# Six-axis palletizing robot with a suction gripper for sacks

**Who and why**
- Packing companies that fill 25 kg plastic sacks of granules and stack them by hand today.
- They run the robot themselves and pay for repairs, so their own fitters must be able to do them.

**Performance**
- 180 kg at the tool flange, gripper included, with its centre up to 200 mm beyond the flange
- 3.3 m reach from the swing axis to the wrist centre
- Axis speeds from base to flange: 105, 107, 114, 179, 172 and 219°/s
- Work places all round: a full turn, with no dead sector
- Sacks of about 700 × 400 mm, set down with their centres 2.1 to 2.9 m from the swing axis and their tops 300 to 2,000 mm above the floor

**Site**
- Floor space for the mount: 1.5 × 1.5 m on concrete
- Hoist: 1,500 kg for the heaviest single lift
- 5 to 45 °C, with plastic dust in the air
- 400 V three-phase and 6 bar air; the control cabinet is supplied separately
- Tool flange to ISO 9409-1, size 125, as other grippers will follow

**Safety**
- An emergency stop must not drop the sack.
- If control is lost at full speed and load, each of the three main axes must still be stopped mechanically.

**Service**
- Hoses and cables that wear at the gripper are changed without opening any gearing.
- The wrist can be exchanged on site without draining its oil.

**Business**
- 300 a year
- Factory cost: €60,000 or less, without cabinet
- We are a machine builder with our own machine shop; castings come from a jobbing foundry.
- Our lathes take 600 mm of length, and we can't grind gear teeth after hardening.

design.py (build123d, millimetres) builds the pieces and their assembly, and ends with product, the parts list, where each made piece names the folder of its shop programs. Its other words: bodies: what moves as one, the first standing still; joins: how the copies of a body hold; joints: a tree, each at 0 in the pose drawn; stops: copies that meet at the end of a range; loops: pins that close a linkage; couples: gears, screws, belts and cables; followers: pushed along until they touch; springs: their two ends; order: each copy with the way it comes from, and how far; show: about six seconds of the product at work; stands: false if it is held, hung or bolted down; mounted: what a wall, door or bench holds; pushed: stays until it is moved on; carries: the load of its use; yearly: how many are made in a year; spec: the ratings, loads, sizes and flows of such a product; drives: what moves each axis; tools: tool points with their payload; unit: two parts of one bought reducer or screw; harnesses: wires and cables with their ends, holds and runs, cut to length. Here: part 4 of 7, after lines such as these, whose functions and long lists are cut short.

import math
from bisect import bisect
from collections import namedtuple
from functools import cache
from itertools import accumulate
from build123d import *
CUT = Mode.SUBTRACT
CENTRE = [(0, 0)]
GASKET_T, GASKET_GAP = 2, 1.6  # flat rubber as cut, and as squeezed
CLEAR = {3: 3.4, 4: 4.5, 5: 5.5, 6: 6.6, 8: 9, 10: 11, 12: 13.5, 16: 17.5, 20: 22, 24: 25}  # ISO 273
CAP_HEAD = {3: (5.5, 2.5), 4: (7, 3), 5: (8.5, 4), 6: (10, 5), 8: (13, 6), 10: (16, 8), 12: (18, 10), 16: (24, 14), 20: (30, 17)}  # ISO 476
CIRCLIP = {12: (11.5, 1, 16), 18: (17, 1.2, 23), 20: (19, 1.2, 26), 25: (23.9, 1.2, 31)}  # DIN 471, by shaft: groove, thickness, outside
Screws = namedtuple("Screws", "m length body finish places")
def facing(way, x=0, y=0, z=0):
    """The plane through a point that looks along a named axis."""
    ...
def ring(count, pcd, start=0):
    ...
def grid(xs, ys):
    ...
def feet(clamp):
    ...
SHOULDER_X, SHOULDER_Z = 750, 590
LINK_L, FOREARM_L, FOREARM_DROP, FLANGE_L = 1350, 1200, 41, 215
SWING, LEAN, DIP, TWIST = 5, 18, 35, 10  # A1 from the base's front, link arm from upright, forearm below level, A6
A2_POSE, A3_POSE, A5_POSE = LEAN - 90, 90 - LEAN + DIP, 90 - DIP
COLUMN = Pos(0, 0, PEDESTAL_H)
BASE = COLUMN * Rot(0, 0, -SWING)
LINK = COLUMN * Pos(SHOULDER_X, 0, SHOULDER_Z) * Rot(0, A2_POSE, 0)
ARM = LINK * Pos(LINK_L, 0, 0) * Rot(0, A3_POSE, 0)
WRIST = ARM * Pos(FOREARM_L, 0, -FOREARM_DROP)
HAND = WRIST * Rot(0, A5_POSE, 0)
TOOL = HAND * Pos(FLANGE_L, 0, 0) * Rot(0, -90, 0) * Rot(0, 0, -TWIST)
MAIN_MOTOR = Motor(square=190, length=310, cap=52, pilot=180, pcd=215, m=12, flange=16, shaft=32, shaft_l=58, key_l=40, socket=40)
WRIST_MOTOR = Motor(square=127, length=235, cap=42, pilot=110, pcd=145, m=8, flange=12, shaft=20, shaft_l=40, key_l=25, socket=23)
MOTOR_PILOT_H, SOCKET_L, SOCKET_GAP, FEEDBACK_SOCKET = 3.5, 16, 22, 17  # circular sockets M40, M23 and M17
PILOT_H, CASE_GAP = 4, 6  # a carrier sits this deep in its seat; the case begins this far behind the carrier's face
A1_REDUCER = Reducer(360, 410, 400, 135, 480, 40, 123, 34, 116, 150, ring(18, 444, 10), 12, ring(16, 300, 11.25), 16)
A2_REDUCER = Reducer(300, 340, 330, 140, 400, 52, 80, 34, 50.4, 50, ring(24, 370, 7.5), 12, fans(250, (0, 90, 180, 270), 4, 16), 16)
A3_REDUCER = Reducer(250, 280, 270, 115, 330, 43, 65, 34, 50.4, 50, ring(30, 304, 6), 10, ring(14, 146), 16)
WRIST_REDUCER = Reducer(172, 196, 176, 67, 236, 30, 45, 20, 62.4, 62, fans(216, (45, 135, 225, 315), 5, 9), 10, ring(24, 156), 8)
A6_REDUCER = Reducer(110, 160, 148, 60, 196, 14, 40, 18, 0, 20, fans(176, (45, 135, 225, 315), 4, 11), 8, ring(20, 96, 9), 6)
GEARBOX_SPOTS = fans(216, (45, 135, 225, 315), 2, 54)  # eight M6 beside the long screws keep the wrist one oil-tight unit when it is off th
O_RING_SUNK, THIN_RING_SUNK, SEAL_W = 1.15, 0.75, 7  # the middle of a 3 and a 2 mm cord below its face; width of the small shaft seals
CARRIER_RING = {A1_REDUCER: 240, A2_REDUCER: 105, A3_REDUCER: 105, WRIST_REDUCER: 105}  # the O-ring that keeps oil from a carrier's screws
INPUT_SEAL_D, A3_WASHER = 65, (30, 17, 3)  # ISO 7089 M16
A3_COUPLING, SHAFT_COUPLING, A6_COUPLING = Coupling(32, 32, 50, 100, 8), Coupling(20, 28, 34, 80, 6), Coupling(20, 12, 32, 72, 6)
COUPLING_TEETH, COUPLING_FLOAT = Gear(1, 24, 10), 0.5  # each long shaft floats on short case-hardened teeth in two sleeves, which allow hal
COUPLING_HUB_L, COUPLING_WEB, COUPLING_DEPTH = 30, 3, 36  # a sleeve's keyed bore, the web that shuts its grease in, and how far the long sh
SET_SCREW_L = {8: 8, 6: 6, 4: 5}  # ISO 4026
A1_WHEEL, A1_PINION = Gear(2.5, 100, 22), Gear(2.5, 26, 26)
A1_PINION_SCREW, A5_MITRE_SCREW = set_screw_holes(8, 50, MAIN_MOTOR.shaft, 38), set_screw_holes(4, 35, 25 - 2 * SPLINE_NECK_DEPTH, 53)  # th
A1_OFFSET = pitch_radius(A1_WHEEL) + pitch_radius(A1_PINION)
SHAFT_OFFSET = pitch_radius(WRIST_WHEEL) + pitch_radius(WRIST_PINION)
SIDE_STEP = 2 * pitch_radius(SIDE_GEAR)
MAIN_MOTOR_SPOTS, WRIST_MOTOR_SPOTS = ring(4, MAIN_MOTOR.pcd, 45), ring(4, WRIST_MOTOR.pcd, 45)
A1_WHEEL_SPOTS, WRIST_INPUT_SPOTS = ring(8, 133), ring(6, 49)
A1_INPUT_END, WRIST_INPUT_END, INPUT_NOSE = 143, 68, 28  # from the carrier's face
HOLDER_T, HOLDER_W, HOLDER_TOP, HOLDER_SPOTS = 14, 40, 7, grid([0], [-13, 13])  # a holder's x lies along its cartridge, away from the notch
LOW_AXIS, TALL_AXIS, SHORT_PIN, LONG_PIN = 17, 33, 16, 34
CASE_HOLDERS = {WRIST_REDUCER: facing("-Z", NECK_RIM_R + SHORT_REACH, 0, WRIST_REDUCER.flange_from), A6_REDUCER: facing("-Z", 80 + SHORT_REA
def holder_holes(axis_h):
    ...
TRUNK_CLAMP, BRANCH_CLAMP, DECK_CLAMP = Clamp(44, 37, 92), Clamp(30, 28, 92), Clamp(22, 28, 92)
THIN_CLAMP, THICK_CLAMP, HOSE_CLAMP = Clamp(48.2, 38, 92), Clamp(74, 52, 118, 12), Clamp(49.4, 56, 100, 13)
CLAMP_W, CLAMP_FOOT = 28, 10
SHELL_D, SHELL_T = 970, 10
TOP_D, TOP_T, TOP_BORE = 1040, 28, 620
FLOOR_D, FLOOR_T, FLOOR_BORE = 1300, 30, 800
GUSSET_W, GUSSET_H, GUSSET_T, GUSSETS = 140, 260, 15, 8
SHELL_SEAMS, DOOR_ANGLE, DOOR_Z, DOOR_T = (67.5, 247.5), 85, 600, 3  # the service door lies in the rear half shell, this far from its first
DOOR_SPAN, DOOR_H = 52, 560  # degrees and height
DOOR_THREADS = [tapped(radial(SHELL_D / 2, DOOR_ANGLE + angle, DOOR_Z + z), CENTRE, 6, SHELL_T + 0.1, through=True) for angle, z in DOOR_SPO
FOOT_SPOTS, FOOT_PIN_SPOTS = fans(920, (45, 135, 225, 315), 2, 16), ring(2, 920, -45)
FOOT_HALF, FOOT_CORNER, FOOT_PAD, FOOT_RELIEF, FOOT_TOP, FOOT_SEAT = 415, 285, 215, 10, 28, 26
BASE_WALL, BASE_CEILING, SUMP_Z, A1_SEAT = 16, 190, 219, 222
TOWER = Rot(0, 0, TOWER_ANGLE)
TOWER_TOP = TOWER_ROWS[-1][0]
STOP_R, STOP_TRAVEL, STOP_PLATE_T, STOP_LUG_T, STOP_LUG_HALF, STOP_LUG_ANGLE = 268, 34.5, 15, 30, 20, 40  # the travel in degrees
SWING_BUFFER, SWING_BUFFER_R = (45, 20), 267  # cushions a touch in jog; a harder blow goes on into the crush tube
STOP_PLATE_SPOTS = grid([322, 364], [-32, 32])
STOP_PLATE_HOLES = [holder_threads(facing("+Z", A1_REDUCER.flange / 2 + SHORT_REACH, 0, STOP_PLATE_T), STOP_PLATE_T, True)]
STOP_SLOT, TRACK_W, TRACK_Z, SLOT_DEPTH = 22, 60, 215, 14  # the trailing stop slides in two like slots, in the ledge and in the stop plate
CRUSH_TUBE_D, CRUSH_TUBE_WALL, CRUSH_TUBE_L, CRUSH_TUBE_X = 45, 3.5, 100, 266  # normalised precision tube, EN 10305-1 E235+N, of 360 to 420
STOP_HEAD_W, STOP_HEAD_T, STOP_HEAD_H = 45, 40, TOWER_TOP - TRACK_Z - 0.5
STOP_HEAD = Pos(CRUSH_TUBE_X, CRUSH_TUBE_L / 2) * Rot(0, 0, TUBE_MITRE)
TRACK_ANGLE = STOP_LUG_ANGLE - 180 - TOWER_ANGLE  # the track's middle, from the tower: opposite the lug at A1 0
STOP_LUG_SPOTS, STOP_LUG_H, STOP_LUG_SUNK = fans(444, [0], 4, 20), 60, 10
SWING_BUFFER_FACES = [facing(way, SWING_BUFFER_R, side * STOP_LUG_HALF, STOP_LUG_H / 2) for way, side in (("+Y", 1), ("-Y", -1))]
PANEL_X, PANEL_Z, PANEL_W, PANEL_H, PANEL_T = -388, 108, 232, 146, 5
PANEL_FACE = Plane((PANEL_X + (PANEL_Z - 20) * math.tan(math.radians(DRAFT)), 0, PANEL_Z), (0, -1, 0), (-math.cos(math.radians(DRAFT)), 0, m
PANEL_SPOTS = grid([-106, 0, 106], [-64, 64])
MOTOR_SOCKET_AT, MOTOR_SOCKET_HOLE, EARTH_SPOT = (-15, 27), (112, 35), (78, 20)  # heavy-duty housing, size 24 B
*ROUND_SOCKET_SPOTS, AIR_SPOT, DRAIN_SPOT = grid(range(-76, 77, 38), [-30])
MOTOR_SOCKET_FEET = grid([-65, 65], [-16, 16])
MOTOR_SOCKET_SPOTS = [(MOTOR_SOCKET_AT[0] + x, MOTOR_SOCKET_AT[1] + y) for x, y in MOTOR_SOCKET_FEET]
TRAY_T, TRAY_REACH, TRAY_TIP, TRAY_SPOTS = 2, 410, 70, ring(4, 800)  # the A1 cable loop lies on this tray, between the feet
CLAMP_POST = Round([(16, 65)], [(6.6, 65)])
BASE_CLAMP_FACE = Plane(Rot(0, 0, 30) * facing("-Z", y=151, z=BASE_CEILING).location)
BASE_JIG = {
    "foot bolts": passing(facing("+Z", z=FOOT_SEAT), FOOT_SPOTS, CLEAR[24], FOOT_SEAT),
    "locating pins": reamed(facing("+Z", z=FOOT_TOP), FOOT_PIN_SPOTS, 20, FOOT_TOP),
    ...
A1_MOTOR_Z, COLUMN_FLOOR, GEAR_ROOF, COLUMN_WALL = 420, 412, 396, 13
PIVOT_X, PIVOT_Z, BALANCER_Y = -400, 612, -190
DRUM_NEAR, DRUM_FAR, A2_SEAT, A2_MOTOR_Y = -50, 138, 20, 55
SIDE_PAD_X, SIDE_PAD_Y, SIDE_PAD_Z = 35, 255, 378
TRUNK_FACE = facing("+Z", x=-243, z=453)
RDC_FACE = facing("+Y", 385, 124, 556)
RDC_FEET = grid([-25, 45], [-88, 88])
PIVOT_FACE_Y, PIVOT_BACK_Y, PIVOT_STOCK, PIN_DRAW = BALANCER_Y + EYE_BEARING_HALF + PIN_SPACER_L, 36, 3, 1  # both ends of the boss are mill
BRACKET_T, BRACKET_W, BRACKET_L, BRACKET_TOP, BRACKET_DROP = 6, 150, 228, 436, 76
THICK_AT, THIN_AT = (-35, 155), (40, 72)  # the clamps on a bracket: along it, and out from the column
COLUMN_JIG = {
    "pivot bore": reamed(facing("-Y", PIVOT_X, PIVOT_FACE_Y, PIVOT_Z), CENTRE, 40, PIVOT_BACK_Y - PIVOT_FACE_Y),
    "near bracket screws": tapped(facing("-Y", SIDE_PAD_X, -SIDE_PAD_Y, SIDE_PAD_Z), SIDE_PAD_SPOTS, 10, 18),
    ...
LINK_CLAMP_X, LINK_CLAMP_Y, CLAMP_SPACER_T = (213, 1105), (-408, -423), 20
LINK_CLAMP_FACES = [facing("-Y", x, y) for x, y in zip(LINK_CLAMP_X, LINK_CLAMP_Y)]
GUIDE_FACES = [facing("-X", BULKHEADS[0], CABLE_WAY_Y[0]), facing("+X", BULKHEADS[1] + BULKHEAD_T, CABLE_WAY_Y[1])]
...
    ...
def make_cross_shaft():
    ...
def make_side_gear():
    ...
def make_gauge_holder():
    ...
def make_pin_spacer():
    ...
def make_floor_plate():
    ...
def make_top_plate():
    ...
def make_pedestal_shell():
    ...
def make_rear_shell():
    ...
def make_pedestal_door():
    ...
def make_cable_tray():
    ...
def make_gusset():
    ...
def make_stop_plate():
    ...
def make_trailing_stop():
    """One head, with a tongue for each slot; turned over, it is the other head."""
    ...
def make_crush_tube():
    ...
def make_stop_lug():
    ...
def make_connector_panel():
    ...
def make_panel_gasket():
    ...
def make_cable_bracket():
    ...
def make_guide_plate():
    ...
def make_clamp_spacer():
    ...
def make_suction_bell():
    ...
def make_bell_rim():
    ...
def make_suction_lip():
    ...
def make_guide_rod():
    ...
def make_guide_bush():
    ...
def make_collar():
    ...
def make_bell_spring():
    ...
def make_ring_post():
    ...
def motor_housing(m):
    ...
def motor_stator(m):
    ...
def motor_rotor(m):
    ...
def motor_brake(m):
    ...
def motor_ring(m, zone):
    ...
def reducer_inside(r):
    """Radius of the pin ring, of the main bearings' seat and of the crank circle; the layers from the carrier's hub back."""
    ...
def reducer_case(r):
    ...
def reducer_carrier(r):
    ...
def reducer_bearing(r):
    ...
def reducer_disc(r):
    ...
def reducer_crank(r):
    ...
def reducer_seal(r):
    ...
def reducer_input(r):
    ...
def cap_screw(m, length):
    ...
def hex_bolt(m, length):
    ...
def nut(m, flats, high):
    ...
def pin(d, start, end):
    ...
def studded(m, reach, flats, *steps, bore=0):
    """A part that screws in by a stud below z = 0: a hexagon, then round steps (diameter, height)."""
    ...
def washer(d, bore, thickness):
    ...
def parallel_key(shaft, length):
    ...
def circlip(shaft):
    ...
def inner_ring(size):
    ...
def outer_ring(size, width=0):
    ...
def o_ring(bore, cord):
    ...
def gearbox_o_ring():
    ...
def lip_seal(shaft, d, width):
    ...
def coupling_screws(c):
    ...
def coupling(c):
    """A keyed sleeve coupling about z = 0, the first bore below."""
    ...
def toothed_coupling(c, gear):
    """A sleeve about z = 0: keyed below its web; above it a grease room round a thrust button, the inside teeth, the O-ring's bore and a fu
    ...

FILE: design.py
@cache
def swing_buffer():
    with BuildPart() as buffer:
        add(studded(8, 9, 0, SWING_BUFFER))
        fillet(buffer.edges().sort_by(Axis.Z)[-1], 10)
    return buffer.part


@cache
def stop_buffer():
    length, width, high = BUFFER
    with BuildPart() as block:
        raised(oblong(-length / 2, length / 2, -width / 2, width / 2, 3), 0, high)
        drum(CLEAR[8], 0, high, mode=CUT)
        drum(14, BUFFER_GRIP, high, mode=CUT)
    return block.part


# ---------------------------------------------------------------- bought: hydraulics, vacuum, sockets

def accumulator(vessel, male):
    """A diaphragm accumulator with an M20x1.5 port at z = 0."""
    r, length = vessel[0] / 2, vessel[1]
    with BuildPart() as part:
        turned([(0, 20), (r, 20, 0.8 * r), (r, length - 8, 0.8 * r), (0, length - 8)])
        hexagon(36, 0, 26)
        drum(2 * r + 3, length / 2 + 3, length / 2 + 9)
        drum(24, length - 12, length)
        turned([(0, 32), (r - VESSEL_WALL, 32, 0.8 * r - VESSEL_WALL), (r - VESSEL_WALL, length - 8 - VESSEL_WALL, 0.8 * r - VESSEL_WALL), (0, length - 8 - VESSEL_WALL)], mode=CUT)
        drum(20, *((-16, 0) if male else (0, 20)), mode=Mode.ADD if male else CUT)
        drum(10, -16, 40, mode=CUT)
    return part.part


def gauge_case():
    with BuildPart() as case:
        add(studded(12, 12, 17, (14, 10), (66, 28)))
        drum(58, 34, 36, mode=CUT)
        drum(55, 36, 38, mode=CUT)
    return case.part


def gauge_dial():
    with BuildPart() as dial:
        drum(58, 34, 36)
        with Locations((0, 0, 36)), PolarLocations(24, 11, -45, 297):
            Box(5, 1, 0.8, mode=CUT)
        raised([(5, -8), (8, -5), (-14, 15), (-15, 14)], 36, 37)
    return dial.part


def rod_gaiter():
    folds = [(35 if k % 2 else 24, 20 + k * (GAITER_L - 23) / (2 * GAITER_FOLDS)) for k in range(2 * GAITER_FOLDS + 1)]
    with BuildPart() as gaiter:
        turned([(31.8, 0), (35, 0), (35, 18), *folds, (GAITER_CUFF[0] / 2, GAITER_L), (20.5, GAITER_L), *((r - 3, z) for r, z in folds[::-1]), (26, 16), (31.8, 16)])
    return gaiter.part


def rod_wiper():
    with BuildPart() as wiper:
        turned([(20.6, 0), (24.4, 0), (24.4, 4), (22.4, 4), (22.4, 5), (20.8, 7), (19.6, 7), (20.6, 3)])
    return wiper.part


@cache
def worm_clip(d):
    with BuildPart() as clip:
        raised(oblong(-10, 10, d / 2 - 5, d / 2 + 9, 2), 2.5, 13.5)
        drum(d + 1.6, 3.5, 12.5)
        hexagon(7, 10, 16, facing("+X", 0, d / 2 + 5, 8))
        drum(d, 0, 16, mode=CUT)
    return clip.part


def barbed(hose, plane):
    """A hose's tail, standing on the plane."""
    r, (high, length) = hose.bore / 2, BARB
    barbs = [corner for z in range(length, hose.cuff, length) for corner in ((r, z), (r + high, z))]
    turned([(hose.way / 2, -1), (r, -1), *barbs, (r - 0.3, hose.cuff), (hose.way / 2, hose.cuff)], plane)


def motor_socket_housing():
    with BuildPart() as socket:
        raised(oblong(-70, 70, -21.5, 21.5, 4), 0, 5)
        raised(oblong(-59, 59, -20, 20, 4), 5, 28)
        raised(oblong(-55.5, 55.5, -17, 17, 3), -18, 0)
        raised(oblong(-56, 56, -17, 17, 2), 14, 28, mode=CUT)
        drum(CLEAR[4], 0, 5, mode=CUT, spots=MOTOR_SOCKET_FEET)
    return socket.part


def blower():
    axis = facing("+X", z=BLOWER_Z)
    r, m = BLOWER_D / 2, BLOWER_MOTOR_D / 2
    with BuildPart() as unit:
        turned([(0, -125), (r - 70, -125), (r - 66, -140, 8), (r, -140, 34), (r, -92), (r + 6, -92), (r + 6, -80), (r, -80), (r, -35, 34), (r - 66, -35, 8), (r - 70, -50), (m - 11, -50), (m - 11, 105), (m + 3, 105), (m + 3, 200, 30), (0, 200)], axis)
        with Locations(axis.offset(28)), PolarLocations(m - 6, 24):
            Box(14, 4, 156)
        with Locations(axis.offset(-44)), PolarLocations(r - 60, 12, 15):
            Box(80, 5, 28)
        for x, y in ring(8, BLOWER_D + 10, 22.5):  # the cover's lugs and bolts
            drum(22, -98, -70, axis, spots=[(x, y)])
            hexagon(13, -104, -98, Plane(axis.location * Pos(x, y)))
        with Locations(axis.offset(200)), Locations(*(spot for spot in grid(range(-42, 43, 12), range(-42, 43, 12)) if math.hypot(*spot) < 46)):
            Box(8, 8, 10, mode=CUT)
        raised(oblong(-10, 90, BLOWER_Z - 45, BLOWER_Z + 45, 8), 60, 120, Plane((0, 180, 0), (1, 0, 0), (0, -1, 0)))
        drum(24, -SOCKET_L, 0, BLOWER_SOCKET)
        for side in (1, -1):
            turned([(0, -70), (SILENCER_D / 2, -70), (SILENCER_D / 2, SILENCER_END, 6), (0, SILENCER_END)], facing("+X", 0, side * SILENCER_Y, PIPE_Z))
            drum(60, SILENCER_END - 22, SILENCER_END, facing("+X", 0, side * SILENCER_Y, PIPE_Z), CUT)
        raised(oblong(0, 190, -130, 130, 8), 0, 6)
        raised(oblong(5, 95, -SILENCER_Y, SILENCER_Y), 6, PIPE_Z)
        drum(CLEAR[8], 0, 6, mode=CUT, spots=BLOWER_SPOTS)
    return unit.part


def vacuum_valve():
    """Relief valve with its filter, and the vent valve, along x from a G2 thread to a hose tail."""
    body = VALVE_L - MAIN_HOSE.cuff
    with BuildPart() as unit:
        turned([(22, -20), (30, -20), (30, 0), (41, 0), (41, 30), (34, 32), (34, 80), (39, 82), (39, 178), (33, 180), (33, body), (MAIN_HOSE.way / 2, body), (MAIN_HOSE.way / 2, body - 10), (22, body - 10)], facing("+X"))
        barbed(MAIN_HOSE, facing("+X", body))
        turned([(0, 24), (31, 24), (31, 56), (55, 58), (55, 138), (58, 138), (58, 148, 3), (0, 148)], facing("+Z", VALVE_TEE))
        turned([(0, 24), (21, 24), (21, 36), (38, 38), (38, 54, 3), (32, 54), (32, 51), (0, 51)], facing("-Y", VALVE_VENT, 0, 4))
        with Locations(facing("-Y", VALVE_VENT, -51, 4)), GridLocations(8, 0, 7, 1):  # the vent's grille
            Box(2, 56, 4)
        raised(oblong(-22, 22, -22, 22, 4), 24, 75, facing("+Y", VALVE_VENT))
        drum(12, -12, 0, VALVE_SOCKET)
        raised(oblong(-12, 12, -1, 1), VALVE_L - 8, VALVE_L, facing("+X"))
    return unit.part


def strainer(hose, plane):
    """Three bars across the mouth of a tail that stands on the plane."""
    with Locations(plane.offset(hose.cuff - 1.5)), PolarLocations(0, 3, angular_range=180):
        Box(hose.way + 0.8, 1, 1)


def hose_tail(sizes, hose):
    """A screw-in hose tail with a strainer in its mouth."""
    with BuildPart() as tail:
        stepped(sizes)
        barbed(hose, Plane.XY.offset(height(sizes)))
        strainer(hose, Plane.XY.offset(height(sizes)))
    return tail.part


def elbow_mouth():
    return Pos(ELBOW_R, 0, height(BRANCH_NIPPLE)) * Rot(0, ELBOW_ANGLE, 0) * Pos(-ELBOW_R, 0, 0)


def hose_elbow():
    with BuildPart() as elbow:
        stepped(BRANCH_NIPPLE)
        with BuildSketch(Plane.XY.offset(height(BRANCH_NIPPLE))):
            Circle(BELL_HOSE.d / 2)
            Circle(BELL_HOSE.way / 2, mode=CUT)
        revolve(axis=Axis((ELBOW_R, 0, height(BRANCH_NIPPLE)), (0, 1, 0)), revolution_arc=ELBOW_ANGLE)
        barbed(BELL_HOSE, Plane(elbow_mouth()))
        strainer(BELL_HOSE, Plane(elbow_mouth()))
    return elbow.part


def vacuum_switch():
    with BuildPart() as switch:
        add(studded(12, 8, 22, *VACUUM_SWITCH))
        drum(12, -20, 0, SWITCH_PLUG)
    return switch.part


def union_rotor():
    """The air comes in by the groove round it, and leaves by the block behind; its seals, bearings and slip rings are left out."""
    r, (groove, low, high), way, under = ROTOR_D / 2, UNION_GROOVE, MAIN_HOSE.way / 2 + 1, -STATOR_H - 2
    with BuildPart() as rotor:
        turned([(TOOL_PILOT / 2, 0), (r, 0), (r, -STATOR_H), (r - 5, under), (r - 5, -UNION_H), (0, -UNION_H), (0, -5), (TOOL_PILOT / 2, -5)])
        raised(oblong(*UNION_BOX[:2], UNION_BOX[3], -55), 2 - UNION_H, under)
        raised(oblong(-20, 20, 55, DUCT_Y + 20, 4), -UNION_H, under)
        drum(12, -12, 0, SWITCH_SOCKET)
        sleeve(ROTOR_D + 2, groove, low, high, mode=CUT)
        raised(oblong(-way, way, 44, 62), 4 - UNION_H, high, mode=CUT)
        raised(oblong(-way, way, 44, DUCT_Y), 4 - UNION_H, under - 4, mode=CUT)
        drum(2 * way, -UNION_H, under - 4, mode=CUT, spots=[MAIN_PORT])
        sleeve(30.5, 25, 0, 2 * THIN_RING_SUNK, facing("+Z", *MAIN_PORT, -UNION_H), CUT)
        drum(10, -14, 0, mode=CUT, spots=UNION_SPOTS)
        drum(8, -UNION_H, 16 - UNION_H, mode=CUT, spots=ROTOR_SPOTS)
    return rotor.part


def union_stator():
    r, (_, low, high), way, mouth = UNION_D / 2, UNION_GROOVE, MAIN_HOSE.way / 2, INLET_TOP - 10
    with BuildPart() as stator:
        turned([(0, -1), (r, -1, 2), (r, -31, 2), (r - 4, -31), (r - 4, -STATOR_H), (0, -STATOR_H)])
        drum(36, -28, -3, spots=UNION_BOSSES)
        raised(oblong(*UNION_BOX[:2], UNION_BOX[3], -60), 1 - STATOR_H, -3)
        raised([(22, 77, 4), (22, 146, 20), (-22, 146, 20), (-48, 130, 10), (-48, 77, 4)], -19, INLET_TOP)
        raised(oblong(-18, 18, 60, 108, 4), -STATOR_H, -2)
        drum(12, -12, 0, TOOL_SOCKET)
        drum(ROTOR_D, -STATOR_H, 0, mode=CUT)
        drum(MAIN_NIPPLE.outside[0][0], mouth, INLET_TOP, mode=CUT, spots=[INLET_PORT])
        raised([(60, low), (104, low), (104, -15), (INLET_PORT[1] + way, -15), (INLET_PORT[1] + way, mouth), (86, mouth), (86, high), (60, high)], -way, way, facing("+X"), CUT)
        drum(TORQUE_ROD.outside[0][0], INLET_TOP - 22, INLET_TOP, mode=CUT, spots=[TORQUE_ROD_SPOT])
        machine([TORQUE_SCREW])
    return stator.part


def stator_box():
    with BuildPart() as box:
        raised(oblong(*UNION_BOX, 3), 1 - STATOR_H, -3)
        drum(12, -12, 0, Plane(Pos(0, 0, 26) * MODULE_FACE.location))
        for side in (1, -1):  # its two captive screws, in notches
            floor = facing("-Y", side * 21, UNION_BOX[2] + 7, -12)
            raised(oblong(-8, 8, -8, 10), 0, 8, floor, CUT)
            drum(CAP_HEAD[5][0], 0, 5, floor)
            hexagon(CAP_HEAD[5][1], 2, 5, floor, CUT)
    return box.part


def rotor_box():
    with BuildPart() as box:
        raised(oblong(*UNION_BOX, 3), 2 - UNION_H, -STATOR_H - 1)
        drum(12, -12, 0, MODULE_FACE)
    return box.part


def sack():
    with BuildPart() as bag:
        flowing(SACK_ROWS)
        raised(oblong(-400, 400, -250, 250), 0, 20, mode=CUT)
    return bag.part


# ---------------------------------------------------------------- where things sit

def at(frame, plane, lift=0):
    return frame * plane.location * Pos(0, 0, lift)


def over(frame, spots, lift=0):
    return [frame * Pos(x, y, lift) for x, y in spots]


def above(frame, holes, lift=0):
    return over(at(frame, holes.plane), holes.spots, lift)


def behind(frame, spots, z):
    """Places for screws that go in along the frame's +z, their heads at z."""
    return [frame * Pos(x, y, z) * FLIP for x, y in spots]


def on_shaft(frames, *holes):
    """Places for set screws whose tips bear on the shaft."""
    return [place for frame in frames for h in holes for place in above(frame, h, SET_SCREW_L[h.d] + 1 - h.depth)]


def discs(frame, r):
    return [frame * Pos(0, 0, reducer_inside(r)[3][layer][0]) for layer in ("disc", "second disc")]


def main_bearings(frame, r):
    return [frame * Pos(0, 0, reducer_inside(r)[3][layer][0] + 0.6) for layer in ("bearing", "second bearing")]


def cranks(frame, r):
    return over(frame, ring(3, 2 * reducer_inside(r)[2]))


FLIP, HALF_TURN, SEAL = Rot(180, 0, 0), Rot(0, 0, 180), Pos(0, 0, CASE_GAP)
UNDER_LID = Pos(0, 0, -(GASKET_T + GASKET_GAP) / 2)  # a gasket is drawn as cut, a little into both faces
FLOOR = Rot(0, 0, -SWING)
REAR_SHELL, FRONT_SHELL = (FLOOR * Rot(0, 0, angle) * Pos(0, 0, FLOOR_T) for angle in SHELL_SEAMS)
PANEL = at(BASE, PANEL_FACE, GASKET_GAP)
STOP_PLATE = BASE * TOWER * Pos(0, 0, TOWER_TOP)
TRAILER = BASE * TOWER * Rot(0, 0, TRACK_ANGLE) * Pos(0, 0, TRACK_Z + STOP_HEAD_H / 2)
CRUSH_TUBE_AT, STOP_HEADS = at(TRAILER, facing("+Y", CRUSH_TUBE_X, -CRUSH_TUBE_L / 2)), [TRAILER * STOP_HEAD, TRAILER * FLIP * STOP_HEAD]
STOP_LUG = COLUMN * Rot(0, 0, STOP_LUG_ANGLE) * Pos(0, 0, A1_SEAT + A1_REDUCER.flange_from - STOP_LUG_T)
A1_CARRIER, A1_CASE = BASE * Pos(0, 0, A1_SEAT), COLUMN * Pos(0, 0, A1_SEAT)
A2_CARRIER, A2_CASE = at(COLUMN, facing("-Y", SHOULDER_X, A2_SEAT, SHOULDER_Z)), at(LINK, facing("-Y", y=A2_SEAT))
A3_CARRIER, A3_CASE = at(ARM, facing("-Y", y=A3_SEAT)), at(LINK, facing("-Y", LINK_L, A3_SEAT))
A4_CARRIER = A4_CASE = at(WRIST, facing("-X", A4_SEAT))
A5_CARRIER, A5_CASE = at(WRIST, facing("+Y", y=A5_SEAT)), at(HAND, facing("+Y", y=A5_SEAT))
A6_CARRIER, A6_CASE = TOOL * Pos(0, 0, FLANGE_L - A6_SEAT), at(HAND, facing("-X", A6_SEAT))
WRIST_CARRIERS, WRIST_CASES = (A4_CARRIER, A5_CARRIER), (A4_CASE, A5_CASE)
MAIN_ROTORS = [at(COLUMN, facing("-Z", y=A1_OFFSET, z=A1_MOTOR_Z)), A2_CARRIER * Pos(0, 0, A2_SEAT - A2_MOTOR_Y), at(ARM, facing("-Y", y=A3_MOTOR_Y))]
MAIN_MOTORS = [MAIN_ROTORS[0], MAIN_ROTORS[1] * HALF_TURN, MAIN_ROTORS[2]]
ALONG = at(WRIST, facing("+X"))  # z along A4
INNER = ALONG * Rot(0, 0, -A5_POSE)  # the A6 shaft turns as the hand bends
WRIST_MOTORS = [*(at(ARM, facing("+X", REAR_X, 0, side * SHAFT_OFFSET - FOREARM_DROP)) for side in (1, -1)), ALONG * Pos(0, 0, GEARBOX_X - PILOT_H)]
WRIST_ROTORS = [*WRIST_MOTORS[:2], INNER * Pos(0, 0, GEARBOX_X - PILOT_H)]
LONG_SHAFTS = [place * Pos(0, 0, LONG_SHAFT_X - REAR_X) for place in WRIST_MOTORS[:2]]
SHAFT_ENDS = [place * end for place in LONG_SHAFTS for end in (Pos(), Pos(0, 0, LONG_SHAFT_L) * FLIP)]
PINIONS = [ALONG * Pos(0, side * SHAFT_OFFSET, PINION_END) for side in (1, -1)]
PINION_BEARINGS = [place * Pos(0, 0, x - PINION_END) for place in PINIONS for x in (BULKHEAD_X - 12, REAR_BEARING_X)]
A3_SHAFT_AT, TUBE_AT, INNER_AT, A5_SHAFT_AT = at(ARM, facing("+Y", y=A3_SHAFT_Y)), ALONG * Pos(0, 0, TUBE_X), INNER * Pos(0, 0, INNER_X), at(WRIST, facing("+Y", y=A5_TIP))
A5_CLIPS = [*(ALONG * Pos(0, 0, x) for x in TUBE_CLIPS), at(WRIST, facing("+Y", y=A6_SHOULDER - CIRCLIP[25][1]))]
TUBE_BEARINGS = [ALONG * Pos(0, 0, x) for x in (SLEEVE_END - 12, A4_SEAT)]
SUPPORT = at(WRIST, BODY_NEAR["bearing seat"].plane, -BODY_NEAR["bearing seat"].depth)
SHAFT_SEALS = [A2_CARRIER * Pos(0, 0, -SEAL_W - 1), A3_CARRIER * Pos(0, 0, -SEAL_W - 1)]
CROSS = [at(HAND, facing("-Y", x)) for x in (0, 2 * SIDE_STEP)]  # z from the hand's middle toward the oval cover
IDLER = at(HAND, facing("-Y", SIDE_STEP))
SIDE_BEARINGS = [*(place * Pos(0, 0, z) for place in CROSS for z in (A6_SHOULDER, 66)), IDLER * Pos(0, 0, 83)]
QUILL_BEARING = ALONG * FLIP * Pos(0, 0, A6_SHOULDER)
A1_PINION_AT, A6_MITRES = COLUMN * Pos(0, A1_OFFSET, A1_MOTOR_Z - MAIN_MOTOR.shaft_l - 2), [INNER * FLIP, at(HAND, facing("+X", 2 * SIDE_STEP))]
A3_COUPLING_AT, A6_COUPLING_AT = MAIN_ROTORS[2] * Pos(0, 0, MAIN_MOTOR.shaft_l + 1), INNER_AT * Pos(0, 0, -4)
SHAFT_COUPLINGS = [place * Pos(0, 0, COUPLING_DEPTH - SHAFT_COUPLING.length / 2) for place in SHAFT_ENDS[::2] + SHAFT_ENDS[1::2]]

SHIMS = [*(place * Pos(0, 0, SHIM_AT) for place in CROSS), *(place * Pos(0, 0, A6_MITRE_BACK) for place in CROSS + A6_MITRES)]
GEAR_CLIPS = [*(place * Pos(0, 0, SHIM_AT + SHIM[2] + height(SIDE_GEAR_BLANK)) for place in CROSS), *(place * Pos(0, 0, A6_MITRE_TOE - CIRCLIP[12][1]) for place in CROSS + A6_MITRES)]
FRAME, UNION = TOOL * Pos(0, 0, FRAME_UNDER), TOOL * Pos(0, 0, UNION_TOP)
SET_SCREWS = {  # each motor draws out with what is set on its shaft; the next hub is free to slide on its key
    8: on_shaft([A1_PINION_AT], A1_PINION_SCREW) + on_shaft([A3_COUPLING_AT], *coupling_screws(A3_COUPLING)),
    6: on_shaft(SHAFT_COUPLINGS, coupling_screws(SHAFT_COUPLING)[0]) + on_shaft([A6_COUPLING_AT], coupling_screws(A6_COUPLING)[1]) + on_shaft([UNION], TORQUE_SCREW),
    4: on_shaft([ALONG * FLIP], A5_MITRE_SCREW),
}
KEEPER = IDLER * Pos(0, 0, SHIM_AT) * Rot(0, 0, KEEPER_ANGLE)
OVAL_COVER, WRIST_CAP = at(HAND, facing("-Y", y=CHEEK_OUT), GASKET_GAP), A5_CASE * Pos(0, 0, WRIST_REDUCER.flange_to)
REAR_EYE_AT, ROD_EYE_AT = (at(BALANCER, Plane((0, 0, z), (0, 0, way), (0, 1, 0))) for z, way in ((0, 1), (BALANCER_L, -1)))
HEAD = BALANCER * Pos(0, 0, HEAD_AT)
GAITER, GAITER_END = (BALANCER * Pos(0, 0, GAITER_AT + z) for z in (0, GAITER_L))
ROD = BALANCER * Pos(0, 0, BALANCER_L - ROD_EYE_FOOT - ROD_L)
UPPER_MANIFOLD, LOWER_MANIFOLD = (at(HEAD, flat) for flat in HEAD_FLATS)
PORT_RINGS = [at(UPPER_MANIFOLD, UPPER_PORT), at(LOWER_MANIFOLD, LOWER_PORT), at(LOWER_MANIFOLD, LOWER_PORT, PORT_RING[2] + FEED_PIPE.outside[3][1])]
GAUGE = at(UPPER_MANIFOLD, UPPER_MANIFOLD_HOLES["gauge"].plane)
PIVOT_BACK = at(COLUMN, facing("+Y", PIVOT_X, PIVOT_BACK_Y, PIVOT_Z))
BRACKETS = [COLUMN * Pos(SIDE_PAD_X, -SIDE_PAD_Y, BRACKET_TOP) * HALF_TURN, COLUMN * Pos(-SIDE_PAD_X, SIDE_PAD_Y + 10, BRACKET_TOP)]
RDC, HATCH, DRESS = at(COLUMN, RDC_FACE), at(ARM, HATCH_FACE), at(ARM, DRESS_FACE)
RDC_LID = RDC * Pos(0, 0, RDC_H + GASKET_GAP)
GUIDES = [at(LINK, face) for face in GUIDE_FACES]
TRUNK_CLAMPS = [at(BASE, BASE_CLAMP_FACE, height(CLAMP_POST)), at(COLUMN, TRUNK_FACE)]
BRANCH_CLAMP_AT, DECK_CLAMP_AT = BRACKETS[1] * Pos(*THIN_AT), at(ARM * Pos(0, 0, DECK_Z), DECK_CLAMP_FACE)
THIN_CLAMPS = [BRACKETS[0] * Pos(*THIN_AT), at(ARM, THIN_FACE)]
LINK_CLAMP_AT, THICK_GUIDE_AT = (at(LINK, face, CLAMP_SPACER_T) for face in LINK_CLAMP_FACES)
THICK_CLAMPS = [BRACKETS[0] * Pos(*THICK_AT), LINK_CLAMP_AT, DRESS * Pos(0, 0, DRESS_T) * DRESS_CLAMP]
BLOWER, VALVE, HOSE_CLAMP_AT = ARM * Pos(0, BLOWER_Y, DECK_TOP), ARM * Pos(SILENCER_END, PIPE_Y, DECK_TOP + PIPE_Z), ARM * Pos(HOSE_CLAMP_X, PIPE_Y, DECK_TOP)
RING_ARM = TOOL * Pos(0, 0, FLANGE_L - A6_SEAT + A6_REDUCER.flange_from - height(RING_POST) - RING_ARM_T)
HOSE_RING_AT = at(RING_ARM, RING_LEG) * Pos(0, RING_REACH, -height(HOSE_RING))
MAIN_NIPPLE_AT = UNION * Pos(*INLET_PORT, INLET_TOP - 10)
BELLS = over(TOOL, grid([-BELL_X, BELL_X], [0]), BELL_TOP)
GUIDE_RODS = over(TOOL, GUIDE_ROD_SPOTS, BELL_TOP)
BRANCH_NIPPLES = [bell * Pos(*BELL_PORT, -12) for bell in BELLS]
BRANCH_ELBOWS = [TOOL * Pos(x, y, FRAME_TOP - 12) * Rot(0, 0, math.degrees(math.atan2(BELL_PORT[1] - y, math.copysign(BELL_X, x) - x))) for x, y in BRANCH_PORTS]
MAIN_CUFFS = [at(VALVE, facing("+X", VALVE_L - MAIN_HOSE.cuff)), MAIN_NIPPLE_AT * Pos(0, 0, height(MAIN_NIPPLE))]
BELL_CUFFS = [*(place * elbow_mouth() for place in BRANCH_ELBOWS), *(place * Pos(0, 0, height(BRANCH_NIPPLE)) for place in BRANCH_NIPPLES)]
DRAIN_PORT = at(BASE, BASE_JIG["A1 drain"].plane)
OIL_PLUGS = [*above(WRIST, GEARBOX_JIG["drain plug"]), *above(COLUMN, COLUMN_JIG["A1 oil plug"], -1), *above(LINK, LINK_JIG["A2 oil plugs"]), *above(LINK, LINK_JIG["A3 oil plugs"]),
             *above(WRIST, GEARBOX_JIG["oil plug"]), *above(OVAL_COVER, COVER_HOLES["oil plugs"])]
HOLDERS = {"A1": at(STOP_PLATE, STOP_PLATE_HOLES[0].plane), "A3": at(ARM, FOREARM_JIG["holder screws"].plane), "A5": at(WRIST, A5_HOLDER), "A6": at(A6_CASE, CASE_HOLDERS[A6_REDUCER])}
A4_HOLDER = at(A4_CASE, CASE_HOLDERS[WRIST_REDUCER])
IN_HOLDER, IN_TALL_HOLDER = (holder_holes(axis_h)["cartridge"].plane for axis_h in (LOW_AXIS, TALL_AXIS))
CARTRIDGES = [at(HOLDERS["A1"], IN_HOLDER), at(A4_HOLDER, IN_TALL_HOLDER), at(HOLDERS["A5"], IN_HOLDER), at(HOLDERS["A6"], IN_HOLDER)]
LONG_CARTRIDGES = [at(LINK, LINK_JIG["A2 cartridge"].plane), at(HOLDERS["A3"], IN_HOLDER)]

YELLOW, BLACK, GREY, ZINC, DARK = "#f2c40f paint", "black paint", "#c9cdd0 paint", "zinc steel", "blackened steel"
SCREWS = {  # ISO 4762, class 10.9, set to torque with medium thread locker, which also seals those that reach oil or vacuum; the set screws and the rod stud likewise
    "Door screw": Screws(6, 12, "base", ZINC, [at(REAR_SHELL, holes.plane, DOOR_T) for holes in DOOR_THREADS]),
    "Tray screw": Screws(5, 10, "base", ZINC, above(BASE, BASE_JIG["tray screws"], TRAY_T)),
    "Stop plate screw": Screws(16, 35, "base", DARK, over(STOP_PLATE, STOP_PLATE_SPOTS, STOP_PLATE_T)),
    "Panel screw": Screws(6, 16, "base", ZINC, over(PANEL, PANEL_SPOTS, PANEL_T)),
    "Socket screw": Screws(4, 10, "base", ZINC, over(PANEL, MOTOR_SOCKET_SPOTS, PANEL_T + 5)),
    "Earth stud": Screws(8, 25, "base", ZINC, behind(PANEL, [EARTH_SPOT], 0)),
    "Cable tube screw": Screws(6, 20, "base", ZINC, above(BASE, BASE_JIG["tube screws"], 8)),
    "Base clamp screw": Screws(6, 90, "base", ZINC, over(TRUNK_CLAMPS[0], feet(TRUNK_CLAMP), CLAMP_FOOT)),
    "A1 carrier screw": Screws(16, 60, "base", DARK, behind(BASE, A1_REDUCER.carrier_spots, BASE_CEILING)),
    "A1 case screw": Screws(12, 100, "column", YELLOW, behind(A1_CASE, A1_REDUCER.case_spots[len(STOP_LUG_SPOTS):], A1_REDUCER.flange_from)),
    "Stop lug screw": Screws(12, 120, "column", YELLOW, behind(STOP_LUG, STOP_LUG_SPOTS, STOP_LUG_SUNK)),
    "A1 wheel screw": Screws(8, 35, "A1 input", DARK, over(A1_CASE, A1_WHEEL_SPOTS, A1_INPUT_END - 3 + A1_WHEEL.width)),
    "A1 motor screw": Screws(12, 30, "column", DARK, behind(MAIN_MOTORS[0], MAIN_MOTOR_SPOTS, -MAIN_MOTOR.flange)),
    "A2 carrier screw": Screws(16, 60, "column", DARK, behind(A2_CARRIER, A2_REDUCER.carrier_spots, A2_SEAT - A2_MOTOR_Y)),
    "A2 case screw": Screws(12, 50, "link arm", YELLOW, behind(A2_CASE, A2_REDUCER.case_spots, A2_REDUCER.flange_from)),
    "A2 motor screw": Screws(12, 30, "column", DARK, behind(MAIN_MOTORS[1], MAIN_MOTOR_SPOTS, -MAIN_MOTOR.flange)),
    "A3 carrier screw": Screws(16, 60, "forearm", DARK, above(ARM, FOREARM_FAR["carrier screw seats"], A3_WASHER[2])),
    "A3 case screw": Screws(10, 40, "link arm", YELLOW, behind(A3_CASE, A3_REDUCER.case_spots, A3_REDUCER.flange_from)),
    "A3 motor screw": Screws(12, 35, "forearm", DARK, behind(MAIN_MOTORS[2], MAIN_MOTOR_SPOTS, -MAIN_MOTOR.flange)),
    "Rear motor screw": Screws(8, 25, "forearm", DARK, above(ARM, FOREARM_REAR["motor screws"], WRIST_MOTOR.flange)),
    "A6 motor screw": Screws(8, 25, "forearm", DARK, behind(WRIST_MOTORS[2], WRIST_MOTOR_SPOTS, -WRIST_MOTOR.flange)),
    "Wrist screw": Screws(10, 200, "forearm", DARK, behind(A4_CASE, WRIST_REDUCER.case_spots, WRIST_REDUCER.flange_from)),
    "Gearbox screw": Screws(6, 30, "forearm", YELLOW, behind(A4_CASE, GEARBOX_SPOTS, WRIST_REDUCER.flange_from)),
    "A4 carrier screw": Screws(8, 35, "wrist", YELLOW, behind(A4_CARRIER, A4_SPOTS, -A4_GRIP)),
    "A4 wheel screw": Screws(5, 25, "A4 input", DARK, behind(ALONG, WRIST_INPUT_SPOTS, A4_WHEEL_X)),
    "A5 carrier screw": Screws(8, 25, "wrist", YELLOW, above(WRIST, BODY_NEAR["screw seats"])),
    "A5 shaft screw": Screws(5, 16, "A5 input", DARK, above(A5_SHAFT_AT, A5_SHAFT_HOLES[0])),
    "Cap screw": Screws(10, 45, "hand", YELLOW, over(WRIST_CAP, CAP_SPOTS, CAP_GRIP)),
    "Keeper screw": Screws(5, 12, "hand", DARK, above(HAND, HAND_NEAR["keeper screws"], KEEPER_T)),
    "Cover screw": Screws(6, 25, "hand", YELLOW, over(OVAL_COVER, COVER_SPOTS, COVER_GRIP)),
    "A6 case screw": Screws(8, 40, "hand", YELLOW, behind(A6_CASE, A6_REDUCER.case_spots[1:-1], A6_REDUCER.flange_from)),
    "Flange screw": Screws(6, 20, "tool", DARK, above(TOOL, FLANGE_HOLES["carrier screws"])),
    **{f"{name} holder screw": Screws(5, 25, body, ZINC, over(place, HOLDER_SPOTS, LOW_AXIS)) for (name, place), body in zip(HOLDERS.items(), ("base", "forearm", "wrist", "hand"))},
    "A4 holder screw": Screws(5, 40, "forearm", ZINC, over(A4_HOLDER, HOLDER_SPOTS, TALL_AXIS)),
    "Rear buffer screw": Screws(8, 20, "link arm", ZINC, [at(LINK, A2_BUFFER_FACES[0], BUFFER_GRIP)]),
    "Front buffer screw": Screws(8, 20, "link arm", ZINC, [at(LINK, A2_BUFFER_FACES[1], BUFFER_GRIP)]),
    "Lower buffer screw": Screws(8, 20, "forearm", ZINC, [at(ARM, A3_BUFFER_FACES[0], BUFFER_GRIP)]),
    "Upper buffer screw": Screws(8, 20, "forearm", ZINC, [at(ARM, A3_BUFFER_FACES[1], BUFFER_GRIP)]),
    "Piston screw": Screws(20, 50, "piston", DARK, behind(ROD, CENTRE, PISTON_RECESS - PISTON_L)),
    "Upper manifold screw": Screws(8, 140, "cylinder", ZINC, over(UPPER_MANIFOLD, HEAD_SCREW_SPOTS, UPPER_MANIFOLD_H)),
    "Lower manifold screw": Screws(8, 90, "cylinder", ZINC, over(LOWER_MANIFOLD, HEAD_SCREW_SPOTS, LOWER_MANIFOLD_H)),
    "Retainer screw": Screws(12, 25, "column", DARK, over(PIVOT_BACK, CENTRE, RETAINER_T)),
    "Front pin screw": Screws(8, 20, "link arm", DARK, above(LINK, LINK_OUTER["pin screws"], 8)),
    "Near bracket screw": Screws(10, 20, "column", ZINC, above(COLUMN, COLUMN_JIG["near bracket screws"], BRACKET_T)),
    "Far bracket screw": Screws(10, 20, "column", ZINC, above(COLUMN, COLUMN_JIG["far bracket screws"], BRACKET_T)),
    "Bracket clamp screw": Screws(6, 16, "column", ZINC, [*over(THICK_CLAMPS[0], feet(THICK_CLAMP), CLAMP_FOOT), *over(THIN_CLAMPS[0], feet(THIN_CLAMP), CLAMP_FOOT), *over(BRANCH_CLAMP_AT, feet(BRANCH_CLAMP), CLAMP_FOOT)]),
    "Trunk clamp screw": Screws(6, 25, "column", ZINC, over(TRUNK_CLAMPS[1], feet(TRUNK_CLAMP), CLAMP_FOOT)),
    "Link clamp screw": Screws(6, 40, "link arm", ZINC, [place for clamp in (LINK_CLAMP_AT, THICK_GUIDE_AT) for place in over(clamp, feet(THICK_CLAMP), CLAMP_FOOT)]),
    "Lower guide screw": Screws(6, 16, "link arm", ZINC, over(GUIDES[0], GUIDE_SPOTS, GUIDE_T)),
    "Upper guide screw": Screws(6, 16, "link arm", ZINC, over(GUIDES[1], GUIDE_SPOTS, GUIDE_T)),
    "Top clamp screw": Screws(6, 20, "forearm", ZINC, over(THIN_CLAMPS[1], feet(THIN_CLAMP), CLAMP_FOOT)),
    "Deck clamp screw": Screws(6, 16, "forearm", ZINC, over(DECK_CLAMP_AT, feet(DECK_CLAMP), CLAMP_FOOT)),
    "Dress plate screw": Screws(8, 20, "forearm", ZINC, over(DRESS, DRESS_SPOTS, DRESS_T)),
    "Dress clamp screw": Screws(6, 16, "forearm", ZINC, over(THICK_CLAMPS[2], feet(THICK_CLAMP), CLAMP_FOOT)),
    "Hatch screw": Screws(6, 12, "forearm", YELLOW, over(HATCH, HATCH_SPOTS, HATCH_T)),
    "Deck screw": Screws(10, 45, "forearm", ZINC, over(ARM, DECK_SPOTS, DECK_TOP)),
    "Blower screw": Screws(8, 14, "forearm", ZINC, over(BLOWER, BLOWER_SPOTS, 6)),
    "Hose clamp screw": Screws(6, 16, "forearm", ZINC, over(HOSE_CLAMP_AT, feet(HOSE_CLAMP), CLAMP_FOOT)),
    "Box screw": Screws(6, 16, "column", ZINC, over(RDC, RDC_FEET, RDC_FLOOR + BOX_SEAL[2])),
    "Board screw": Screws(3, 8, "column", ZINC, over(RDC, BOARD_SPOTS, BOARD_Z + BOARD_T)),
    "Lid screw": Screws(6, 16, "column", ZINC, over(RDC_LID, RDC_LID_SPOTS, RDC_LID_T)),
    "Tool screw": Screws(10, 25, "tool", ZINC, behind(TOOL, TOOL_SPOTS, -STEM_PLATE_T)),
    "Union screw": Screws(10, 25, "tool", ZINC, over(UNION, UNION_SPOTS, STEM_PLATE_T)),
    "Frame screw": Screws(8, 20, "tool", ZINC, behind(FRAME, ROTOR_SPOTS, 0)),
    "Distributor screw": Screws(5, 20, "tool", ZINC, over(FRAME, DUCT_SPOTS, FRAME_T)),
    "Ring arm screw": Screws(8, 90, "hand", ZINC, behind(RING_ARM, RING_POST_SPOTS, 0)),
    "Torque rod screw": Screws(6, 16, "hand", ZINC, over(RING_ARM, [TORQUE_ROD_SPOT], RING_ARM_T)),
    "Hose ring screw": Screws(6, 55, "hand", ZINC, behind(HOSE_RING_AT, HOSE_RING_SPOTS, -RING_WASHER[2])),
    **{f"{side} rod screw": Screws(6, 12, f"{side.lower()} bell", ZINC, behind(bell, ROD_SPOTS, -BELL_T)) for side, bell in zip(("Inner", "Outer"), BELLS)},
    **{f"{side} collar screw": Screws(6, 16, f"{side.lower()} bell", ZINC, over(bell, ROD_SPOTS, GUIDE_ROD_L + COLLAR_T)) for side, bell in zip(("Inner", "Outer"), BELLS)},
}


def screws(name):
    m, length, _, _, places = SCREWS[name]
    return [place * cap_screw(m, length) for place in places]


if __name__ == "__main__":
    gusset, clamp_post, deck_post, bracket, guide_plate, clamp_spacer = make_gusset(), make_clamp_post(), make_deck_post(), make_cable_bracket(), make_guide_plate(), make_clamp_spacer()

    shaft_tube, shaft_end, trunnion, cross_shaft, side_gear, pin_spacer, collar = make_shaft_tube(), make_shaft_end(), make_trunnion(), make_cross_shaft(), make_side_gear(), make_pin_spacer(), make_collar()
    holder, ring_post, elbow = make_gauge_holder(), make_ring_post(), hose_elbow()
    bell, rim, lip, guide_rod, guide_bush, spring, nipple = make_suction_bell(), make_bell_rim(), make_suction_lip(), make_guide_rod(), make_guide_bush(), make_bell_spring(), hose_tail(BRANCH_NIPPLE, BELL_HOSE)
    assembly = Compound(children=[
        FLOOR * make_floor_plate(),  # Floor plate-1
        FRONT_SHELL * make_pedestal_shell(),  # Pedestal shell-1
        REAR_SHELL * make_rear_shell(),  # Rear shell-1
        REAR_SHELL * Rot(0, 0, DOOR_ANGLE - DOOR_SPAN / 2) * Pos(0, 0, DOOR_Z - DOOR_H / 2) * make_pedestal_door(),  # Pedestal door-1
        *[FLOOR * Rot(0, 0, 360 * k / GUSSETS) * Pos(SHELL_D / 2, GUSSET_T / 2, FLOOR_T) * Rot(90, 0, 0) * gusset for k in range(GUSSETS)],  # Gusset
        BASE * Pos(0, 0, -TOP_T) * make_top_plate(),  # Top plate-1
        BASE * make_base(),  # Base-1
        BASE * Pos(0, 0, FOOT_RELIEF - TRAY_T) * make_cable_tray(),  # Cable tray-1
        *[place * pin(20, 0, 50) for place in over(BASE, FOOT_PIN_SPOTS, -24)],  # Foot pin
        *[place * washer(44, 25, 4) for place in over(BASE, FOOT_SPOTS, FOOT_SEAT)],  # Foot washer
        *[place * hex_bolt(24, 55) for place in over(BASE, FOOT_SPOTS, FOOT_SEAT + 4)],  # Foot bolt
        STOP_PLATE * make_stop_plate(),  # Stop plate-1
        *[place * make_trailing_stop() for place in STOP_HEADS],  # Trailing stop
        CRUSH_TUBE_AT * make_crush_tube(),  # Crush tube-1
        PANEL * UNDER_LID * make_panel_gasket(),  # Panel gasket-1
        PANEL * make_connector_panel(),  # Connector panel-1
        PANEL * Pos(*MOTOR_SOCKET_AT, PANEL_T) * motor_socket_housing(),  # Motor socket-1
        *[place * studded(20, 10, 25, (23, 26)) for place in over(PANEL, ROUND_SOCKET_SPOTS[::2], PANEL_T)],  # Round socket
        PANEL * Pos(*ROUND_SOCKET_SPOTS[1], PANEL_T) * studded(20, 10, 25, (23, 30)),  # Blower socket-1
        PANEL * Pos(*AIR_SPOT, PANEL_T) * studded(20, 16, 24, (16, 30), bore=6),  # Air coupling-1
        PANEL * Pos(*DRAIN_SPOT, PANEL_T) * studded(20, 16, 24, (16, 14), (22, 16)),  # Drain coupling-1
        DRAIN_PORT * studded(16, 10, 19, (15, 20), bore=6),  # Drain union-1
        PANEL * Pos(*EARTH_SPOT, PANEL_T) * nut(8, 13, 6.8),  # Earth nut-1
        BASE * Pos(0, 0, BASE_CEILING - 8) * make_cable_tube(),  # Cable tube-1
        BASE * Pos(0, 0, BASE_CEILING + 14) * o_ring(105, 3),  # Cable tube O-ring-1
        *[place * clamp_post for place in above(BASE, BASE_JIG["clamp screws"])],  # Clamp post
        A1_CARRIER * reducer_carrier(A1_REDUCER),  # A1 carrier-1
        *[place * reducer_disc(A1_REDUCER) for place in discs(A1_CARRIER, A1_REDUCER)],  # A1 cycloid disc
        *[place * reducer_crank(A1_REDUCER) for place in cranks(A1_CARRIER, A1_REDUCER)],  # A1 crankshaft
        *[place * reducer_bearing(A1_REDUCER) for place in main_bearings(A1_CASE, A1_REDUCER)],  # A1 main bearing
        A1_CASE * SEAL * reducer_seal(A1_REDUCER),  # A1 lip seal-1
        A1_CASE * reducer_case(A1_REDUCER),  # A1 case-1
        A1_CASE * reducer_input(A1_REDUCER),  # A1 input-1
        A1_CASE * Pos(0, 0, A1_REDUCER.flange_to - O_RING_SUNK) * o_ring(A1_REDUCER.tail + 4, 3),  # A1 O-ring-1
        A1_CARRIER * Pos(0, 0, O_RING_SUNK) * o_ring(CARRIER_RING[A1_REDUCER], 3),  # A1 carrier O-ring-1
        MAIN_MOTORS[0] * Pos(0, 0, THIN_RING_SUNK) * o_ring(MAIN_MOTOR.pilot, 2),  # A1 motor O-ring-1
        A1_CASE * Pos(0, 0, A1_INPUT_END - 3) * make_a1_wheel(),  # A1 wheel-1
        A1_PINION_AT * make_a1_pinion(),  # A1 pinion-1
        COLUMN * make_column(),  # Column-1
        COLUMN * Pos(0, 0, GEAR_ROOF) * lip_seal(109.9, 130, 12),  # Cable tube seal-1
        STOP_LUG * make_stop_lug(),  # Stop lug-1
        *[at(STOP_LUG, face) * swing_buffer() for face in SWING_BUFFER_FACES],  # Swing buffer
        *[place * motor_housing(MAIN_MOTOR) for place in MAIN_MOTORS],  # Main motor housing
        *[place * motor_stator(MAIN_MOTOR) for place in MAIN_MOTORS],  # Main motor stator
        *[place * motor_brake(MAIN_MOTOR) for place in MAIN_MOTORS],  # Main motor brake
        *[place * motor_ring(MAIN_MOTOR, "resolver") for place in MAIN_MOTORS],  # Main motor resolver
        *[place * motor_ring(MAIN_MOTOR, "front") for place in MAIN_MOTORS],  # Main motor front bearing
        *[place * motor_ring(MAIN_MOTOR, "back") for place in MAIN_MOTORS],  # Main motor rear bearing
        *[place * motor_rotor(MAIN_MOTOR) for place in MAIN_ROTORS],  # Main motor rotor
        A2_CARRIER * reducer_carrier(A2_REDUCER),  # A2 carrier-1
        *[place * reducer_disc(A2_REDUCER) for place in discs(A2_CARRIER, A2_REDUCER)],  # A2 cycloid disc
        *[place * reducer_crank(A2_REDUCER) for place in cranks(A2_CARRIER, A2_REDUCER)],  # A2 crankshaft
        *[place * reducer_bearing(A2_REDUCER) for place in main_bearings(A2_CASE, A2_REDUCER)],  # A2 main bearing
        A2_CASE * SEAL * reducer_seal(A2_REDUCER),  # A2 lip seal-1
        A2_CASE * reducer_case(A2_REDUCER),  # A2 case-1
        A2_CARRIER * reducer_input(A2_REDUCER),  # A2 input-1
        A2_CASE * Pos(0, 0, A2_REDUCER.flange_to - O_RING_SUNK) * o_ring(A2_REDUCER.tail + 4, 3),  # A2 O-ring-1
        LINK * make_link_arm(),  # Link arm-1
        *[at(frame, face) * stop_buffer() for frame, faces in ((LINK, A2_BUFFER_FACES), (ARM, A3_BUFFER_FACES)) for face in faces],  # Stop buffer
        A3_CARRIER * reducer_carrier(A3_REDUCER),  # A3 carrier-1
        *[place * reducer_disc(A3_REDUCER) for place in discs(A3_CARRIER, A3_REDUCER)],  # A3 cycloid disc
        *[place * reducer_crank(A3_REDUCER) for place in cranks(A3_CARRIER, A3_REDUCER)],  # A3 crankshaft
        *[place * reducer_bearing(A3_REDUCER) for place in main_bearings(A3_CASE, A3_REDUCER)],  # A3 main bearing
        A3_CASE * SEAL * reducer_seal(A3_REDUCER),  # A3 lip seal-1
        A3_CASE * reducer_case(A3_REDUCER),  # A3 case-1
        A3_CARRIER * reducer_input(A3_REDUCER),  # A3 input-1
        A3_CASE * Pos(0, 0, A3_REDUCER.flange_to - O_RING_SUNK) * o_ring(A3_REDUCER.tail + 4, 3),  # A3 O-ring-1
        A3_SHAFT_AT * make_a3_shaft(),  # A3 shaft-1
        *[A3_SHAFT_AT * Pos(0, 0, key.start) * parallel_key(32, 40) for key in A3_SHAFT_KEYS],  # Key 10x8
        A3_COUPLING_AT * coupling(A3_COUPLING),  # A3 coupling-1
        ARM * make_forearm(),  # Forearm-1
        *[place * washer(*A3_WASHER) for place in above(ARM, FOREARM_FAR["carrier screw seats"])],  # A3 washer
        *[place * motor_housing(WRIST_MOTOR) for place in WRIST_MOTORS],  # Wrist motor housing
        *[place * motor_stator(WRIST_MOTOR) for place in WRIST_MOTORS],  # Wrist motor stator
        *[place * motor_brake(WRIST_MOTOR) for place in WRIST_MOTORS],  # Wrist motor brake
        *[place * motor_ring(WRIST_MOTOR, "resolver") for place in WRIST_MOTORS],  # Wrist motor resolver
        *[place * motor_ring(WRIST_MOTOR, "front") for place in WRIST_MOTORS],  # Wrist motor front bearing
        *[place * motor_ring(WRIST_MOTOR, "back") for place in WRIST_MOTORS],  # Wrist motor rear bearing
        *[place * motor_rotor(WRIST_MOTOR) for place in WRIST_ROTORS],  # Wrist motor rotor
        *[place * Pos(0, 0, SHAFT_TUBE_AT) * shaft_tube for place in LONG_SHAFTS],  # Shaft tube
        *[place * shaft_end for place in SHAFT_ENDS],  # Shaft end
        *[place * Pos(0, 0, SHAFT_RING_GROOVE[1] + SHAFT_RING_GROOVE[2] / 2) * o_ring(24.5, 2) for place in SHAFT_ENDS],  # Coupling O-ring
        *[place * Pos(0, 0, PINION_KEY.start) * parallel_key(20, PINION_KEY.length) for place in PINIONS],  # Key 6x6
        *[place * toothed_coupling(SHAFT_COUPLING, COUPLING_TEETH) for place in SHAFT_COUPLINGS],  # Shaft coupling
        WRIST * make_wrist_gear_housing(),  # Wrist gear housing-1
        PINIONS[0] * make_a4_pinion(),  # A4 pinion-1
        PINIONS[1] * make_a5_pinion(),  # A5 pinion-1
        *[place * inner_ring("6004") for place in PINION_BEARINGS],  # Pinion inner ring
        *[place * outer_ring("6004") for place in PINION_BEARINGS],  # Pinion outer ring
        *[place * Pos(0, 0, -CIRCLIP[20][1]) * circlip(20) for place in PINION_BEARINGS[1::2]],  # Pinion circlip
        *[place * reducer_carrier(WRIST_REDUCER) for place in WRIST_CARRIERS],  # Wrist carrier
        *[place * reducer_disc(WRIST_REDUCER) for frame in WRIST_CARRIERS for place in discs(frame, WRIST_REDUCER)],  # Wrist cycloid disc
        *[place * reducer_crank(WRIST_REDUCER) for frame in WRIST_CARRIERS for place in cranks(frame, WRIST_REDUCER)],  # Wrist crankshaft
        *[place * reducer_bearing(WRIST_REDUCER) for frame in WRIST_CASES for place in main_bearings(frame, WRIST_REDUCER)],  # Wrist main bearing
        *[place * SEAL * reducer_seal(WRIST_REDUCER) for place in WRIST_CASES],  # Wrist lip seal
        *[place * reducer_case(WRIST_REDUCER) for place in WRIST_CASES],  # Wrist case
        *[place * reducer_input(WRIST_REDUCER) for place in WRIST_CARRIERS],  # Wrist input
        ALONG * Pos(0, 0, A4_FACE - O_RING_SUNK) * gearbox_o_ring(),  # Gearbox O-ring-1
